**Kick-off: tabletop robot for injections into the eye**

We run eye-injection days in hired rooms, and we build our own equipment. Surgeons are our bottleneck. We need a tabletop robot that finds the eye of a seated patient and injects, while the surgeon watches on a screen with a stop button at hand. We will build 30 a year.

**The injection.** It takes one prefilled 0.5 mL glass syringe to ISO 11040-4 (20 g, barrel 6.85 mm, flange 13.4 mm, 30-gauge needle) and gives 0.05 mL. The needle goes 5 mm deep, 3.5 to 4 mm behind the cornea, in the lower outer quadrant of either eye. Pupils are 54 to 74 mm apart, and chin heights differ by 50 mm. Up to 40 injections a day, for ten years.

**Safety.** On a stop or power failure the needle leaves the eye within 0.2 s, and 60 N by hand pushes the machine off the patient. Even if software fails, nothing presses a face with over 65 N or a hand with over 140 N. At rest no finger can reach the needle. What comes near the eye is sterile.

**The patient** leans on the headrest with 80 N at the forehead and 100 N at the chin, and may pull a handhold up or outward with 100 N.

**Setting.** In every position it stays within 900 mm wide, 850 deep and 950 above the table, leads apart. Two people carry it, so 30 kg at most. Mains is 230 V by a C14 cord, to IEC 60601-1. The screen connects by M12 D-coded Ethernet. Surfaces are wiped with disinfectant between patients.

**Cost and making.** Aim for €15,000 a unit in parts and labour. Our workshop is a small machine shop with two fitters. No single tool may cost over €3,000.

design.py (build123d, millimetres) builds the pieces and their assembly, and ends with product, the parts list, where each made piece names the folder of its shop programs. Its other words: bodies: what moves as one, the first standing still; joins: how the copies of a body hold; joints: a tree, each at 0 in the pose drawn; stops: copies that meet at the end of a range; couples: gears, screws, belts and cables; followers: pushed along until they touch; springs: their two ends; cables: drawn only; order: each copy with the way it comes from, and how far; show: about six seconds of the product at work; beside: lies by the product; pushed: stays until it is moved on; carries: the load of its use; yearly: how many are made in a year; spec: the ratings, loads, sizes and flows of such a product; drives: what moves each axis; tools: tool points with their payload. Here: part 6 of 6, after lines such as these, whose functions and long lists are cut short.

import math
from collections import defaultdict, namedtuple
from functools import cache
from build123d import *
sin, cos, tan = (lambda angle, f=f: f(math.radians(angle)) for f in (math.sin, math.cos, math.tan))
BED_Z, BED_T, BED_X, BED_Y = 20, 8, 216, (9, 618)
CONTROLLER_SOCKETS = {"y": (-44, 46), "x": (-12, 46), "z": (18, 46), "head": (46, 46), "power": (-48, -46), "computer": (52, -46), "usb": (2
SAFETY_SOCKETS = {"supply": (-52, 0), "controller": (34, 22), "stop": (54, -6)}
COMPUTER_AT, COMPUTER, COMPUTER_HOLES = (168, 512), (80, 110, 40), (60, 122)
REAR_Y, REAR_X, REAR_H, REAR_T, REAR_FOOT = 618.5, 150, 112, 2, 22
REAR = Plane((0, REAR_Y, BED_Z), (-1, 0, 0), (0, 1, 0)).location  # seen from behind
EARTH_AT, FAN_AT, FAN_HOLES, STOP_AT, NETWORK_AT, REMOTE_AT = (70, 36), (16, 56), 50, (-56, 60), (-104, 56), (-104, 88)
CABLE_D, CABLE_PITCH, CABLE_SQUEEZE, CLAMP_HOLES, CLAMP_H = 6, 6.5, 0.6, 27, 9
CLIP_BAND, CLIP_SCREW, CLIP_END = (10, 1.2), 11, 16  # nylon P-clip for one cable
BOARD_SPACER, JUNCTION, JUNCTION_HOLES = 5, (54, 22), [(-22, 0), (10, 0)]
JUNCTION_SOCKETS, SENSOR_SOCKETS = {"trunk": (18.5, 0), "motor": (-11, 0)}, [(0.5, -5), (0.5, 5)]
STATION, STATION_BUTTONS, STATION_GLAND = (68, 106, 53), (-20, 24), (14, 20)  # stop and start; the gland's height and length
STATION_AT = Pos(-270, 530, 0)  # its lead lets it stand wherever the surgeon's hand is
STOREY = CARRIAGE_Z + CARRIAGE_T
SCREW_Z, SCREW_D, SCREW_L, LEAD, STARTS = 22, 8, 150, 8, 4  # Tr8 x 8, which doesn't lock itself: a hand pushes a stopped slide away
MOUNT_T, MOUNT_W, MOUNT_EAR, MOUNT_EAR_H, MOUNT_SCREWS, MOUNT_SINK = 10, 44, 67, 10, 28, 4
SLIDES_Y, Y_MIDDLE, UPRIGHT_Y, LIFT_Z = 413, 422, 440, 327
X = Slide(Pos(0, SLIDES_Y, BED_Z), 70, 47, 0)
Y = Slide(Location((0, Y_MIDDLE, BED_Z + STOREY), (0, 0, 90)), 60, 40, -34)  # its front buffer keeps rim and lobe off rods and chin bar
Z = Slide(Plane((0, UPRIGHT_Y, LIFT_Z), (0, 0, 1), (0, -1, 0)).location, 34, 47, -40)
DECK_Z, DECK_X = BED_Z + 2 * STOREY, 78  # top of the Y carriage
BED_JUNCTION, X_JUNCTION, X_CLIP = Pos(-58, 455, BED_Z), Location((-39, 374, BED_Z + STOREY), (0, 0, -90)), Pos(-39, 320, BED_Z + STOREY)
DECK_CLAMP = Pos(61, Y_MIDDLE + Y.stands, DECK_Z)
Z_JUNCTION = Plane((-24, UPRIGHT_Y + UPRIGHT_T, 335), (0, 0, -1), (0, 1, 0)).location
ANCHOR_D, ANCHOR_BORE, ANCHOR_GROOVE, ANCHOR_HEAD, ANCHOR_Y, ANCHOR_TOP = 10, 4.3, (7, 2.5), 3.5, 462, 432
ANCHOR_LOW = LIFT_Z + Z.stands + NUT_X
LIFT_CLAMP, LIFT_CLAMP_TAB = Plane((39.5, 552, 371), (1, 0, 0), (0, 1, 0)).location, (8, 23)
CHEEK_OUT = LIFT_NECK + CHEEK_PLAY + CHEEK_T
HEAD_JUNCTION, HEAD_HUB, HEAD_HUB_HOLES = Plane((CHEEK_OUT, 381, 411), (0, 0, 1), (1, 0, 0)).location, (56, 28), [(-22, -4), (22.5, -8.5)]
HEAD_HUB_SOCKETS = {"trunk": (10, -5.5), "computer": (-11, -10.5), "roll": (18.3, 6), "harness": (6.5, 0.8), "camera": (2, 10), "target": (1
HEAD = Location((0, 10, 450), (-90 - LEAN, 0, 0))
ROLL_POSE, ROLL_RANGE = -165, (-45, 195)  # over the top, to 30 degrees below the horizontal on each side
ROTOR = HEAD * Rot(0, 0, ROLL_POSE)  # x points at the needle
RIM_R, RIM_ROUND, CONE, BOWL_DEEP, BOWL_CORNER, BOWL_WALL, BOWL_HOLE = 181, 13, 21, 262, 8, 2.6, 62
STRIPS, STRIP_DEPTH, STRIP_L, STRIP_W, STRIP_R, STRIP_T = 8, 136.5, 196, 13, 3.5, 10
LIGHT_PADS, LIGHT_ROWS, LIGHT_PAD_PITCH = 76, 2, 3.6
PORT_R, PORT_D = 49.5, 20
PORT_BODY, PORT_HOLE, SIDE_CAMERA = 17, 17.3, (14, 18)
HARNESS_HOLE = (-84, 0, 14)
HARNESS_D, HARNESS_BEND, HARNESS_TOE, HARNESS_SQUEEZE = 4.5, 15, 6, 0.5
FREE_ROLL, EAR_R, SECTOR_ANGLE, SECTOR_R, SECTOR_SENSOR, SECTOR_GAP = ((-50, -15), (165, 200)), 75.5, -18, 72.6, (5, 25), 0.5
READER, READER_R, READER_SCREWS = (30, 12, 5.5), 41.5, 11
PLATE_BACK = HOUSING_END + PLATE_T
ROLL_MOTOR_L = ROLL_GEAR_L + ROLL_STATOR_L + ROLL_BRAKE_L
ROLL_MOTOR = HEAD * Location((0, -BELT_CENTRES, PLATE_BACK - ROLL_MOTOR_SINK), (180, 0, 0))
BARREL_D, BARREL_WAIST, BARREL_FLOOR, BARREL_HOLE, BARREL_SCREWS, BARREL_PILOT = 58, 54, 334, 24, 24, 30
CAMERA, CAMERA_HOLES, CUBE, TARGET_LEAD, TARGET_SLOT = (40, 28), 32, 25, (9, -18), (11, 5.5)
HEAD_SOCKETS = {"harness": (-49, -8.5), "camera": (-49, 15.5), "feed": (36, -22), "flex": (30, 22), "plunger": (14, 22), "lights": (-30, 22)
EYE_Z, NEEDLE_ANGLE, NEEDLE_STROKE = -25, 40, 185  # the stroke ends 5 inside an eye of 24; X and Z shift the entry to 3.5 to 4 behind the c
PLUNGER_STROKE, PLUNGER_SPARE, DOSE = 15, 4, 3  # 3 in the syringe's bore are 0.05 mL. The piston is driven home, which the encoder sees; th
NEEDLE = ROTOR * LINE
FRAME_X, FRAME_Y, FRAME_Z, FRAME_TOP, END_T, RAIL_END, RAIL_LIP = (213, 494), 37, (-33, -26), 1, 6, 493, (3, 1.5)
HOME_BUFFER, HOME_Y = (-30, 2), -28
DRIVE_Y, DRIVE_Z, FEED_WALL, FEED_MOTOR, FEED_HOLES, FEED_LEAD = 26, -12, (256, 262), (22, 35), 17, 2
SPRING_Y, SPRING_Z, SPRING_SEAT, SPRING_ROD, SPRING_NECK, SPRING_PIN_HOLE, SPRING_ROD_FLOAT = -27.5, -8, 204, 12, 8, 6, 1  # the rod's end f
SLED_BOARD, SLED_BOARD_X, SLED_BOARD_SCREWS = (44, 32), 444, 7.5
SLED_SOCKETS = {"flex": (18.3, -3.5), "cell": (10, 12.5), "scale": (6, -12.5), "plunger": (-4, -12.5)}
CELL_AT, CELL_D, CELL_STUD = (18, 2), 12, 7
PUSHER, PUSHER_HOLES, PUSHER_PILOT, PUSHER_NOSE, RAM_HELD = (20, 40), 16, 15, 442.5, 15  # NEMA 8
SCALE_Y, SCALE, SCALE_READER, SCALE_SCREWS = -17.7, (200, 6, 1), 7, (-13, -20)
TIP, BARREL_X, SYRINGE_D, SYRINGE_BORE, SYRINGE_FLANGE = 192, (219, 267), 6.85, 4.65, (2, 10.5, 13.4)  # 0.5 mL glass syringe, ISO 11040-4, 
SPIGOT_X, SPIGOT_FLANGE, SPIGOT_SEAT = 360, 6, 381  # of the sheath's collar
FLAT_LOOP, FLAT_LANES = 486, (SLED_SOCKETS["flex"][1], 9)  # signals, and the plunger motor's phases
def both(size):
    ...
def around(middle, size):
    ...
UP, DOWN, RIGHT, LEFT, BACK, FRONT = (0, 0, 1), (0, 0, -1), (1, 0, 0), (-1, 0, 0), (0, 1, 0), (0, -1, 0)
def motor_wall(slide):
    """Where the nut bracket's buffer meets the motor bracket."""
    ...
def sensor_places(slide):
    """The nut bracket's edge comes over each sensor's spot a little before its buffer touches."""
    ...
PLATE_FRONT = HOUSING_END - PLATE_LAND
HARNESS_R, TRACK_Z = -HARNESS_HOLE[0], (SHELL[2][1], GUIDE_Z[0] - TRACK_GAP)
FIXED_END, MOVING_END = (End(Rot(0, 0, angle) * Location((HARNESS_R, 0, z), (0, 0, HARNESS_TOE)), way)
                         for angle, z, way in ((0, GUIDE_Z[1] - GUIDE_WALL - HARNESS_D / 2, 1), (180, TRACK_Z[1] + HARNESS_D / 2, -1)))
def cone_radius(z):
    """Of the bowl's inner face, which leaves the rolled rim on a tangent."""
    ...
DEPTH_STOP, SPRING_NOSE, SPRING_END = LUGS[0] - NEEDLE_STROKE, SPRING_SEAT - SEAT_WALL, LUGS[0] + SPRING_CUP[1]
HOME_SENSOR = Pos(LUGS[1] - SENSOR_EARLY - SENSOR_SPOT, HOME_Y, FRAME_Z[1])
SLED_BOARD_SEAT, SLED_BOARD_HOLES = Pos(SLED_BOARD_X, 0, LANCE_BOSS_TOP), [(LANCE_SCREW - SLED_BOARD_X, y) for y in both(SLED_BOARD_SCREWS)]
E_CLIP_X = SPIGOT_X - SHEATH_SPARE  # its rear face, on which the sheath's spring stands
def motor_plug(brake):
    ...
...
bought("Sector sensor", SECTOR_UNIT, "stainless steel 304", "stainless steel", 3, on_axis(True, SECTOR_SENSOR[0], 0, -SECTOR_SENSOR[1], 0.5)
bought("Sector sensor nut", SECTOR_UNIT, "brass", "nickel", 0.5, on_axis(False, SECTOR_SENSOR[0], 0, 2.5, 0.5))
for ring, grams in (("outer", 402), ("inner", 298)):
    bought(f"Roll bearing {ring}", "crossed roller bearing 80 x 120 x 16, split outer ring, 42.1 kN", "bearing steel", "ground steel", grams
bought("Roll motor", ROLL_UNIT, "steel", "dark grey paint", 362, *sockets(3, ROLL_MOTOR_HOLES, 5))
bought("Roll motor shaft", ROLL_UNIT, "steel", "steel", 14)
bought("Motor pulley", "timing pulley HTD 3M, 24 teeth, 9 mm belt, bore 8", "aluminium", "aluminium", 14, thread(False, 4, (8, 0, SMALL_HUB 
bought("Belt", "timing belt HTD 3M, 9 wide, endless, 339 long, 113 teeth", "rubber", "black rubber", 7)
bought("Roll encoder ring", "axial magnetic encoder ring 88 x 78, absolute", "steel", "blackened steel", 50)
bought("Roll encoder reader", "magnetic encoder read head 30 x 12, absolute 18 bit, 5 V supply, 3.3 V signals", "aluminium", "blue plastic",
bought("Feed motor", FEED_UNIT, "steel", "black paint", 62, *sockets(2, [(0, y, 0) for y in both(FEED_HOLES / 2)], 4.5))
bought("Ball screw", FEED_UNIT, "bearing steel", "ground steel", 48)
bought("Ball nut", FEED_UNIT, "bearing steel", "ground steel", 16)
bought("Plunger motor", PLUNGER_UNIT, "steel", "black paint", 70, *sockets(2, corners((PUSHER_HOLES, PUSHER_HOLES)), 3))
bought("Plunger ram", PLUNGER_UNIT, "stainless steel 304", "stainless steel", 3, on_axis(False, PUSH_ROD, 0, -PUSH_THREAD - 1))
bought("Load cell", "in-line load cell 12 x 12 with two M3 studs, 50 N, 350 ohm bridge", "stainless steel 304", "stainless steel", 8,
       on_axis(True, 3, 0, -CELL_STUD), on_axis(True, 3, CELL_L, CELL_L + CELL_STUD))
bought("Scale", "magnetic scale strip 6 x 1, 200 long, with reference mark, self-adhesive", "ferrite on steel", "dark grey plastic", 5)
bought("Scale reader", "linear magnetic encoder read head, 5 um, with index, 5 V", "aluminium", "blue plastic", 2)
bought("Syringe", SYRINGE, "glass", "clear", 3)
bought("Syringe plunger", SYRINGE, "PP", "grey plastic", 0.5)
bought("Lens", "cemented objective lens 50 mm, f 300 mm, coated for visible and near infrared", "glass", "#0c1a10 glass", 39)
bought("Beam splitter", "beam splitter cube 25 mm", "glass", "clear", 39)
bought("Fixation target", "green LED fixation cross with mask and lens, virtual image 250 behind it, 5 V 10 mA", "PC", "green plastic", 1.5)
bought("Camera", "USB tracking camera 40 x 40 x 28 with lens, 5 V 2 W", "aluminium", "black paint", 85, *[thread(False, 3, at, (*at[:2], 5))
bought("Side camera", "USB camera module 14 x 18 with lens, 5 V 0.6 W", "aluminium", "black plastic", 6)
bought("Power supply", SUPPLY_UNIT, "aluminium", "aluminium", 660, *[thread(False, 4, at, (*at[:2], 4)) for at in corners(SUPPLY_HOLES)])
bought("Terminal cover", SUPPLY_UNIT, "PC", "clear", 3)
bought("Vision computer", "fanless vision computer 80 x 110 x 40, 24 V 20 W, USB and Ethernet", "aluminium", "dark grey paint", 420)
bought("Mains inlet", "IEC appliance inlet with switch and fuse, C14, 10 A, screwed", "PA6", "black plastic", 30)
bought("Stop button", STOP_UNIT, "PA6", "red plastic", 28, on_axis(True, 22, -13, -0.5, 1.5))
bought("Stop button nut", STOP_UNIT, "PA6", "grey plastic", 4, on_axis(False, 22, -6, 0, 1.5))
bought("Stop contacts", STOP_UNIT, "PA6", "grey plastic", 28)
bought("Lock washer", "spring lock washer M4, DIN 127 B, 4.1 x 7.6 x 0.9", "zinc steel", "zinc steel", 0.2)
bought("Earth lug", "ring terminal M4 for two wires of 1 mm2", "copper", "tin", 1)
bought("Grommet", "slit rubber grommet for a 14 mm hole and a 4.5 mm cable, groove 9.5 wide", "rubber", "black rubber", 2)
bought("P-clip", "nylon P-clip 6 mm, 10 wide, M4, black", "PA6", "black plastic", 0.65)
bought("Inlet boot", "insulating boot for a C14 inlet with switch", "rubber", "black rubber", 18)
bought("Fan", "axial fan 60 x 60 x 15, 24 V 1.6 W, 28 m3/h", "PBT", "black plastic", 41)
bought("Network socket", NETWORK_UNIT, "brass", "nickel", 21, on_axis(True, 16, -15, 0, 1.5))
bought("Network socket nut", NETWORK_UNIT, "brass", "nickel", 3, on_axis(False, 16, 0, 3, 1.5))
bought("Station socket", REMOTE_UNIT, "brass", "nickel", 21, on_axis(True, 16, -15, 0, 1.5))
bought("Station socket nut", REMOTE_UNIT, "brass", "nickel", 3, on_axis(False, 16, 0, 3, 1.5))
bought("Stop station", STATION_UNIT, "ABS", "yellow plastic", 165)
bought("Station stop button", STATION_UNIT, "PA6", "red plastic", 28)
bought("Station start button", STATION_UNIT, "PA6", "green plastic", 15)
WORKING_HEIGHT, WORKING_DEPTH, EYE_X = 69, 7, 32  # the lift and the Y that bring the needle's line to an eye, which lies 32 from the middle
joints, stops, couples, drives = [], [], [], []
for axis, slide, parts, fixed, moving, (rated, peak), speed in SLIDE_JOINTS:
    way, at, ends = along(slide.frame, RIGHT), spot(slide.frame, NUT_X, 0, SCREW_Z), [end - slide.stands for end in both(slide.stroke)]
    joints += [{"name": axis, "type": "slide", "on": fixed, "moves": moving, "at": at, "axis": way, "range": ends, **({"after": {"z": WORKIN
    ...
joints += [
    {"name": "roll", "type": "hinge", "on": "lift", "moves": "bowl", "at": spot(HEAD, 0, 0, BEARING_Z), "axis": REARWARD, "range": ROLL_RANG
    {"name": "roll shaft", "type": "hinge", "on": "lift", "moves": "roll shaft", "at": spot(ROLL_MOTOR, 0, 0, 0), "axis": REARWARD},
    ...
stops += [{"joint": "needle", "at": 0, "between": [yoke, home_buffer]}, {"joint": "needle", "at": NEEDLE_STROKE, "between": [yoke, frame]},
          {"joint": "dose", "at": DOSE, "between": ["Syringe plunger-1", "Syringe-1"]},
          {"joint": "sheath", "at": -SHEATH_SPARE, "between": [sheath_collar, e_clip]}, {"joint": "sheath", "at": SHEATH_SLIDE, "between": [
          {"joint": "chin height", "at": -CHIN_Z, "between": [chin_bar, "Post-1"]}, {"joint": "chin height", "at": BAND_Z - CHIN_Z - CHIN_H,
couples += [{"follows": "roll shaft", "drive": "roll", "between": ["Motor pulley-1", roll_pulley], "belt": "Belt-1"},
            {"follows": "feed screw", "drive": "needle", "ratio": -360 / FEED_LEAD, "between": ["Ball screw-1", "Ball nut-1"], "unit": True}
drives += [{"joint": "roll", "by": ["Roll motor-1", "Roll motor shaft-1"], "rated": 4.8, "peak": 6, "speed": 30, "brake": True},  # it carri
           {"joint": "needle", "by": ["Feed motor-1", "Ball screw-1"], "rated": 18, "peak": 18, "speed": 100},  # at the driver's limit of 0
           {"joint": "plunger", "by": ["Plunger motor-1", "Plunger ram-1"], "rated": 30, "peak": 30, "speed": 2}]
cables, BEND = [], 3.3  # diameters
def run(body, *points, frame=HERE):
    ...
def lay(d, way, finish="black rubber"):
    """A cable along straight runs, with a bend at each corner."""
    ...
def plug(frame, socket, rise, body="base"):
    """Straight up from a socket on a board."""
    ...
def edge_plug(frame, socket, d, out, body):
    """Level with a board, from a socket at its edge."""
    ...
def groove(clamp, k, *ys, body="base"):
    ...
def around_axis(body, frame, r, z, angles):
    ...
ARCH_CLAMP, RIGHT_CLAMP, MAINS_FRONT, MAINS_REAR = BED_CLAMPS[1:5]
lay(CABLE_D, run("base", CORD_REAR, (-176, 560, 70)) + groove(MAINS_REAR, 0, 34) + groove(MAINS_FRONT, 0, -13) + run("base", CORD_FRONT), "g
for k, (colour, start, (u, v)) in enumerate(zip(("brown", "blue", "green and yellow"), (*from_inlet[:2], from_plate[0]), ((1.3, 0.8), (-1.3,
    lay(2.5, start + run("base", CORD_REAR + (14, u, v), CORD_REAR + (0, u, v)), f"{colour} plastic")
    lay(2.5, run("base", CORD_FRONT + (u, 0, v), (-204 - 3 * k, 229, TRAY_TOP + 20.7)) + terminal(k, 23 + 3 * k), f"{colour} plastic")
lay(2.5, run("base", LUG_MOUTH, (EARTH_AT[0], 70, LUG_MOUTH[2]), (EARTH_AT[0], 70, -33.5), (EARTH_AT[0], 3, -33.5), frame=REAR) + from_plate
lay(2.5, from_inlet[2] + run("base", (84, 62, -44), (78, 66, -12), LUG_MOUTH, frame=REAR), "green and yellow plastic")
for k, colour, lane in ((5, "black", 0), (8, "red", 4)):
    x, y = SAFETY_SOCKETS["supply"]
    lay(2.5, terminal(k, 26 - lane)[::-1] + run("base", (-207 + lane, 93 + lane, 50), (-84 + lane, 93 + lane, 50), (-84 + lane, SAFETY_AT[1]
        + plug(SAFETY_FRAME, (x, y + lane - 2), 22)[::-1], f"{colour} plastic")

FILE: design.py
lay(7, plug(SAFETY_FRAME, SAFETY_SOCKETS["controller"], 36) + plug(CONTROLLER_FRAME, CONTROLLER_SOCKETS["power"], 26.5)[::-1])
lay(4, plug(SAFETY_FRAME, SAFETY_SOCKETS["stop"], 26) + run("base", (84, 96, 50), (203.5, 96, 50), (203.5, 180, 23)) + groove(RIGHT_CLAMP, 1, 110)
    + run("base", (213, 425, 26), (213, 592, 26), (-STOP_AT[0], 592, 26), (-STOP_AT[0], 592, BED_Z + STOP_AT[1] - 19)), "yellow plastic")
lay(4, run("base", (*REMOTE_AT, -15), (*REMOTE_AT, -36), (STOP_AT[0], REMOTE_AT[1] + 10, -36), (STOP_AT[0], STOP_AT[1] + 19, -36), frame=REAR), "yellow plastic")
lay(CABLE_D, run("base", (*REMOTE_AT, 3.5), (*REMOTE_AT, 45), frame=REAR) + run("base", (70, 668, 3), (STATION_AT.position.X, 668, 3))
    + run("base", *[(0, STATION[1] / 2 + STATION_GLAND[1] + out, STATION_GLAND[0]) for out in (20, 0)], frame=STATION_AT), "yellow plastic")

# computer
COMPUTER_FRONT, COMPUTER_REAR = around(COMPUTER_AT[1], COMPUTER[1])
lay(4, plug(CONTROLLER_FRAME, CONTROLLER_SOCKETS["computer"], 22) + run("base", (197, 150, 59), (197, 240, 23), (197, 400, 23), (185, 435, 35), (185, COMPUTER_FRONT, 35)))
lay(3.5, run("base", (*CONTROLLER_SOCKETS["usb"], 4.5), frame=CONTROLLER_FRAME) + run("base", (186, 144, 44), (186, 300, 44), (172, 420, 44), (172, COMPUTER_FRONT, 44)), "blue plastic")
lay(4, run("base", (*NETWORK_AT, -15), (*NETWORK_AT, -58), (NETWORK_AT[0], 18, -58), (COMPUTER[0] / 2 - COMPUTER_AT[0], 18, -58), frame=REAR), "green plastic")
for z, colour in ((-7, "red plastic"), (-10, "black plastic")):
    lay(1.5, run("base", (FAN_AT[0] - 30, FAN_AT[1] - 18, z), (FAN_AT[0] - 48, FAN_AT[1] - 18, z), (-44, 16, z), (-145 + z, 16, z), (-145 + z, 16, COMPUTER_REAR - REAR_Y), frame=REAR), colour)


def from_motor(slide, body, out):
    """Straight out of a slide motor's plug, which on Z looks away from the bed."""
    x = motor_wall(slide) - MOUNT_T + motor_plug(slide is Z)
    return run(body, (0, 23, 0), (0, 23 + out, 0), frame=slide.frame * Pos(x, 0, SCREW_Z) * Rot(90 * (slide is Z), 0, 0))


def from_sensor(slide, k, body, *outs):
    return run(body, *[(-5 - out, 0, 2.5) for out in (0, *outs)], frame=slide.frame * sensor_places(slide)[k])


def into_junction(at, socket, rise, body):
    return plug(on_spacers(at), socket, rise, body)[::-1]


def into_trunk_socket(at, out, body):
    return edge_plug(on_spacers(at), JUNCTION_SOCKETS["trunk"], CABLE_D, (out, 0), body)[::-1]


# X slide
lay(CABLE_D, plug(CONTROLLER_FRAME, CONTROLLER_SOCKETS["x"], 26) + run("base", (92, 253, 63.5), (92, 253, 23), (92, 295, 23), (62, 320, 24)) + into_trunk_socket(BED_JUNCTION, 100, "base"))
lay(4, from_motor(X, "base", 19) + into_junction(BED_JUNCTION, JUNCTION_SOCKETS["motor"], 17, "base"))
for k, x in enumerate((-71, -45)):
    lay(2.5, from_sensor(X, k, "base", 8) + run("base", (x, 439, BED_Z + 2.5), (x, 439, BED_Z + 20)) + into_junction(BED_JUNCTION, SENSOR_SOCKETS[k], 15, "base"), "grey plastic")

# Y slide: its trunk rolls in a loop before the X carriage, and is clipped to it
CLIPPED = (X_CLIP * Pos(0, 0, CABLE_D / 2 + CLIP_BAND[1])).position
lay(CABLE_D, plug(CONTROLLER_FRAME, CONTROLLER_SOCKETS["y"], 24) + run("base", (60, 262, 56), (10, 262, 23), (-165, 262, 23))
    + run("x carriage", (-165, 262, CLIPPED.Z), (CLIPPED.X, 262, CLIPPED.Z), CLIPPED + (0, 9.5, 0)) + into_trunk_socket(X_JUNCTION, 14, "x carriage"))
lay(4, from_motor(Y, "x carriage", 17) + run("x carriage", (-39, 335, 96)) + into_junction(X_JUNCTION, JUNCTION_SOCKETS["motor"], 26, "x carriage"))
for k, (out, y, top) in enumerate(((8, 357, 20), (4, 375, 23))):
    lay(2.5, from_sensor(Y, k, "x carriage", out) + run("x carriage", *[(-25, y, BED_Z + STOREY + z) for z in (2.5, top)])
        + into_junction(X_JUNCTION, SENSOR_SOCKETS[1 - k], top - BOARD_SPACER, "x carriage"), "grey plastic")


# Z trunk, head trunk and camera cable stand in an arch over X and Y, and go up beside the upright
def arch(k):
    return (groove(ARCH_CLAMP, k, 32) + run("base", (175 + 6.5 * k, 310, 165 + 7 * k)) + run("y carriage", (61 - 6.5 * k, 280 - 7 * k, 165 + 7 * k), (61 - 6.5 * k, 330, DECK_Z + 3))
            + groove(DECK_CLAMP, -k, 48 - 8 * k, body="y carriage") + run("y carriage", (50.5, 436 - 8 * k, 180)))


def from_controller(socket, k):
    return plug(CONTROLLER_FRAME, CONTROLLER_SOCKETS[socket], 26) + run("base", (158 + 6.5 * k, 253, 63.5)) + groove(ARCH_CLAMP, k, -25)


HUB_FRAME = on_spacers(HEAD_JUNCTION)


def lift_loop(k, d, socket):
    """A hanging loop behind the upright, whose rising leg is clamped to the inner sleeve, and on to the head junction."""
    top, lane, z = 285 + 8 * k, groove(LIFT_CLAMP, 1 - k, 0)[0][1], (HUB_FRAME * Pos(*HEAD_HUB_SOCKETS[socket])).position.Z
    return (run("y carriage", (50.5, 436 - 8 * k, top), (lane.X, 515, top), (lane.X, 515, 224)) + run("lift", (lane.X, lane.Y, 224), (lane.X, lane.Y, z), (52.5, 450, z), (52.5, 424, z))
            + edge_plug(HUB_FRAME, HEAD_HUB_SOCKETS[socket], d, (0, 4 * k - 14), "lift")[::-1])


lay(CABLE_D, from_controller("z", -1) + arch(-1) + run("y carriage", (50.5, 444, 236), (32, 492, 250), (-24, 492, 250)) + into_trunk_socket(Z_JUNCTION, 30, "y carriage"))
lay(CABLE_D, from_controller("head", 0) + arch(0) + lift_loop(0, CABLE_D, "trunk"))
lay(4.5, run("base", (160, COMPUTER_FRONT, 35), (160, 425, 35), (190.5, 380, 23)) + groove(RIGHT_CLAMP, -1, -12)
    + run("base", (196, 238, 23), (163, 238, 23)) + arch(1) + lift_loop(1, 4.5, "computer"), "blue plastic")

# Z slide
lay(4.5, from_motor(Z, "y carriage", 17) + run("y carriage", (-24, 380, 148), (-50, 383, 150), (-50, 442, 150), (-50, 442, 228), (-46, 484, 275)) + into_junction(Z_JUNCTION, JUNCTION_SOCKETS["motor"], 29, "y carriage"))
for k, (x, z) in enumerate(((-12.5, 267), (-16, 271))):
    lay(2.5, from_sensor(Z, k, "y carriage") + run("y carriage", (x, UPRIGHT_Y - 3, z), (x - 1, 474, z)) + into_junction(Z_JUNCTION, SENSOR_SOCKETS[k], 19, "y carriage"), "grey plastic")

# fixed head
lay(4, edge_plug(HUB_FRAME, HEAD_HUB_SOCKETS["roll"], 4, (16, 0), "lift") + run("lift", (52, 392, 476), (26, 420, 486))
    + run("lift", (28, 0, -ROLL_MOTOR_L - 22), (0, 0, -ROLL_MOTOR_L - 22), (0, 0, -ROLL_MOTOR_L), frame=ROLL_MOTOR))
lay(3.5, run("lift", (11, -24, PLATE_BACK + 14), (11, -45, PLATE_BACK + 14), (68, -40, PLATE_BACK + 11), frame=HEAD) + plug(HUB_FRAME, HEAD_HUB_SOCKETS["camera"], 16, "lift")[::-1], "blue plastic")
lay(3, run("lift", (0, READER_R, PLATE_FRONT), (0, READER_R, PLATE_BACK + 13), frame=HEAD) + run("lift", (24, 373, 372)) + edge_plug(HUB_FRAME, HEAD_HUB_SOCKETS["reader"], 3, (-15, 0), "lift")[::-1], "grey plastic")
for shift, colour in ((-0.7, "red plastic"), (0.7, "black plastic")):  # out by the slot beside the camera
    (x, y), (u, v), mouth_y = TARGET_LEAD, HEAD_HUB_SOCKETS["target"], TARGET_LEAD[1] - TARGET_SLOT[0]
    lay(1, run("lift", (4 + 2 * shift, -CUBE / 2 - 2.5, BARREL_FLOOR - CUBE / 2 + 7), (4 + 2 * shift, -CUBE / 2 - 2.5, BARREL_FLOOR - 3.5), (x + shift, y, BARREL_FLOOR - 1),
               (x + shift, y, PLATE_BACK - 4), (x + shift, mouth_y, PLATE_BACK - 4), (x + shift, mouth_y, PLATE_BACK + 7 - shift), (24, -39, PLATE_BACK + 7 - shift), (60, -39, PLATE_BACK + 7 - shift), frame=HEAD)
        + plug(HUB_FRAME, (u, v + shift), 8, "lift")[::-1], colour)

# the rotor's harness is clamped at both ends, and rolls between the guide and the track
FIXED_Z, MOVING_Z = (end.frame.position.Z for end in (FIXED_END, MOVING_END))

lay(HARNESS_D, plug(HUB_FRAME, HEAD_HUB_SOCKETS["harness"], HARNESS_R - CHEEK_OUT - BOARD_SPACER, "lift") + run("lift", (0, 0, 0), (0, 22, 0), frame=HEAD * FIXED_END.frame)
    + around_axis("lift", HEAD, HARNESS_R + 0.4, FIXED_Z, (*range(28, 121, 13), 134)) + around_axis("bowl", HEAD, HARNESS_R + 0.4, MOVING_Z, (134, *range(119, 40, -13)))
    + run("bowl", (0, 22, 0), (0, 0, 0), frame=ROTOR * MOVING_END.frame) + run("bowl", (*HARNESS_HOLE[:2], 279), frame=ROTOR)
    + run("bowl", (-62, -8, 4.5), (*HEAD_SOCKETS["harness"], 4), frame=HEAD_BOARD_FRAME))


def from_head_board(socket, out):
    x, y = HEAD_SOCKETS[socket]
    return run("bowl", (x, y, 3.2), (x, y + math.copysign(out, y), 6), frame=HEAD_BOARD_FRAME)


def service_loop(angle, z):
    """Slack between bowl and rear shell, so that a lead is plugged in while the bowl is still 300 away."""
    way = [(angle + turn, depth) for turn, depth in ((0, z), (0, 55), (-9, 55), (-9, z))]
    return [corner for at, depth in way for corner in around_axis("bowl", ROTOR, cone_radius(depth) + 24, depth, [at])]


lay(3, from_head_board("feed", 20) + around_axis("bowl", ROTOR, 131, 172, (215, 240, 265, 290, 315)) + run("bowl", (218, 56, DRIVE_Z - 6), (225, FRAME_Y, DRIVE_Z), frame=NEEDLE))
lay(2.5, from_head_board("home", 14) + around_axis("bowl", ROTOR, 116, 204, (215, 245, 275, 305, 335)) + around_axis("bowl", ROTOR, 118, 192, [13])
    + run("bowl", (236, HOME_Y, -34.6), (425, HOME_Y, -34.6), (445, HOME_Y, -23.5), frame=NEEDLE) + run("bowl", (-5, 0, 2.5), frame=NEEDLE * HOME_SENSOR), "grey plastic")
lay(2.5, from_head_board("sector", 14) + around_axis("bowl", ROTOR, 110, 222, (215, 245, 275, 305)) + around_axis("bowl", ROTOR, 96, 256, [SECTOR_ANGLE - 8])
    + run("bowl", (0, 0, -SECTOR_SENSOR[1] - 12), (0, 0, -SECTOR_SENSOR[1]), frame=SECTOR), "grey plastic")
SLED_FRAME = on_spacers(NEEDLE * SLED_BOARD_SEAT)
flat_ends = (edge_plug(SLED_FRAME, SLED_SOCKETS["flex"], 1, (FLAT_LOOP - SLED_BOARD_X - SLED_SOCKETS["flex"][0], 0), "needle carriage")[::-1],
             run("needle carriage", *[(x, FLAT_LANES[1], z) for x, z in ((FLAT_LOOP, 16), (476, 16), (470, PUSHER[0] / 2))], frame=NEEDLE))
for k, (name, y, end) in enumerate(zip(("flex", "plunger"), FLAT_LANES, flat_ends)):
    lay(1, from_head_board(name, 20) + around_axis("bowl", ROTOR, 128 - 5 * k, 178 + 13 * k, (145, 120, 95, 70, 45))
        + run("bowl", (212 + 3 * k, -40, 6 - 3 * k), (221 + 4 * k, y, 16 - k), (240 + 3 * k, y, 30), (FLAT_LOOP, y, 30), frame=NEEDLE) + end, "orange plastic")
for name, start in (("cell", [(465, CELL_AT[0], CELL_AT[1] + CELL_D / 2), (465, CELL_AT[0], 22)]), ("scale", [(482.5, SCALE_Y, SCALE_SCREWS[0] + 3), (482.5, SCALE_Y, 22)]),
                      ("plunger", [(488, -PUSHER[0] / 2, 5), (488, -21, 5), (488, -21, 22), (450, -21, 22)])):
    lay(1.5, run("needle carriage", *start, frame=NEEDLE) + plug(SLED_FRAME, SLED_SOCKETS[name], 8, "needle carriage")[::-1], "grey plastic")
lay(2.5, run("bowl", (PORT_R, SIDE_CAMERA[0] / 2, 277), frame=ROTOR) + around_axis("bowl", ROTOR, 56, 276, (28, 65, 105)) + around_axis("bowl", ROTOR, 94, 268, [116])
    + service_loop(120, 240)[::-1] + around_axis("bowl", ROTOR, 101, 266, (140, 158))
    + run("bowl", (-66, HEAD_SOCKETS["camera"][1], 7), (*HEAD_SOCKETS["camera"], 3), frame=HEAD_BOARD_FRAME), "blue plastic")


def from_light(k, x, y, out):
    return run("bowl", (LIGHT_PADS + x, y, 0), (LIGHT_PADS + x, y, -out), frame=LIGHTS[k])


for x, colour in zip(both(LIGHT_PAD_PITCH / 2), ("red plastic", "black plastic")):
    for k in range(len(LIGHTS) - 1):
        lay(1, from_light(k, x, -LIGHT_ROWS, 7) + around_axis("bowl", ROTOR, 106 - x * sin(CONE), 213 + x, [360 / STRIPS * (k + 1.5)]) + from_light(k + 1, x, LIGHT_ROWS, 7)[::-1], colour)
    lay(1, run("bowl", *[(HEAD_SOCKETS["lights"][0] - x / 2, HEAD_SOCKETS["lights"][1] + out, z) for out, z in ((0, 3.2), (16, 6))], frame=HEAD_BOARD_FRAME)
        + service_loop(157 + x / 2, 227 + x) + around_axis("bowl", ROTOR, 113, 227 + x, (130, 105, 80)) + from_light(0, x, LIGHT_ROWS, 11)[::-1], colour)

product = {
    "name": "Eye injection robot",
    "yearly": 30,
    "pieces": pieces,
    "bodies": dict(bodies),
    "joins": joins,
    "joints": joints,
    "stops": stops,
    "couples": couples,
    "followers": [{"joint": "dose", "between": ["Syringe plunger-1", "Push rod-1"], "pushed": True}, {"joint": "sheath", "between": [sheath_collar, fork_pin], "toward": 1}],
    "drives": drives,
    "springs": [{"copy": "Balance spring-1", "from": ["lift", [0, ANCHOR_Y, ANCHOR_LOW + ANCHOR_D / 2]], "to": ["y carriage", [0, ANCHOR_Y, ANCHOR_TOP - ANCHOR_D / 2]]},
                {"copy": "Return spring-1", "from": ["bowl", spot(NEEDLE, SPRING_SEAT, SPRING_Y, SPRING_Z)], "to": ["needle carriage", spot(NEEDLE, SPRING_END, SPRING_Y, SPRING_Z)]},
                {"copy": "Sheath spring-1", "from": ["needle carriage", spot(NEEDLE, E_CLIP_X, 0, 0)], "to": ["sheath", spot(NEEDLE, SPIGOT_SEAT, 0, 0)]}],
    "tools": [{"on": syringe_holder, "at": spot(NEEDLE, TIP, 0, 0), "payload_kg": 0.02}],
    "carries": [{"on": ["Chin pad-1"], "newtons": 100}],
    "cables": cables,
    "order": robot.steps,
    "beside": station,
    "show": [{"move": {"z": WORKING_HEIGHT, "y": 40}, "seconds": 0.9}, {"move": {"x": EYE_X, "roll": ROLL_RANGE[1]}, "seconds": 1.3}, {"move": {"y": WORKING_DEPTH}, "seconds": 0.4},
             {"light": True, "seconds": 0.3}, {"move": {"needle": NEEDLE_STROKE, "plunger": PLUNGER_STROKE - DOSE - 0.2}, "seconds": 0.9},
             {"move": {"plunger": PLUNGER_STROKE - 0.1}, "seconds": 1.2, "steady": True},
             {"move": {"needle": 0}, "seconds": 0.5}, {"move": {"x": 0, "y": 40, "roll": 0, "plunger": 0}, "seconds": 1.2}],
    "spec": {"grams": 26000, "volts": 230, "watts": 200, "loads": [{"on": "Forehead pad-1", "newtons": 80, "way": BACK}]},
}
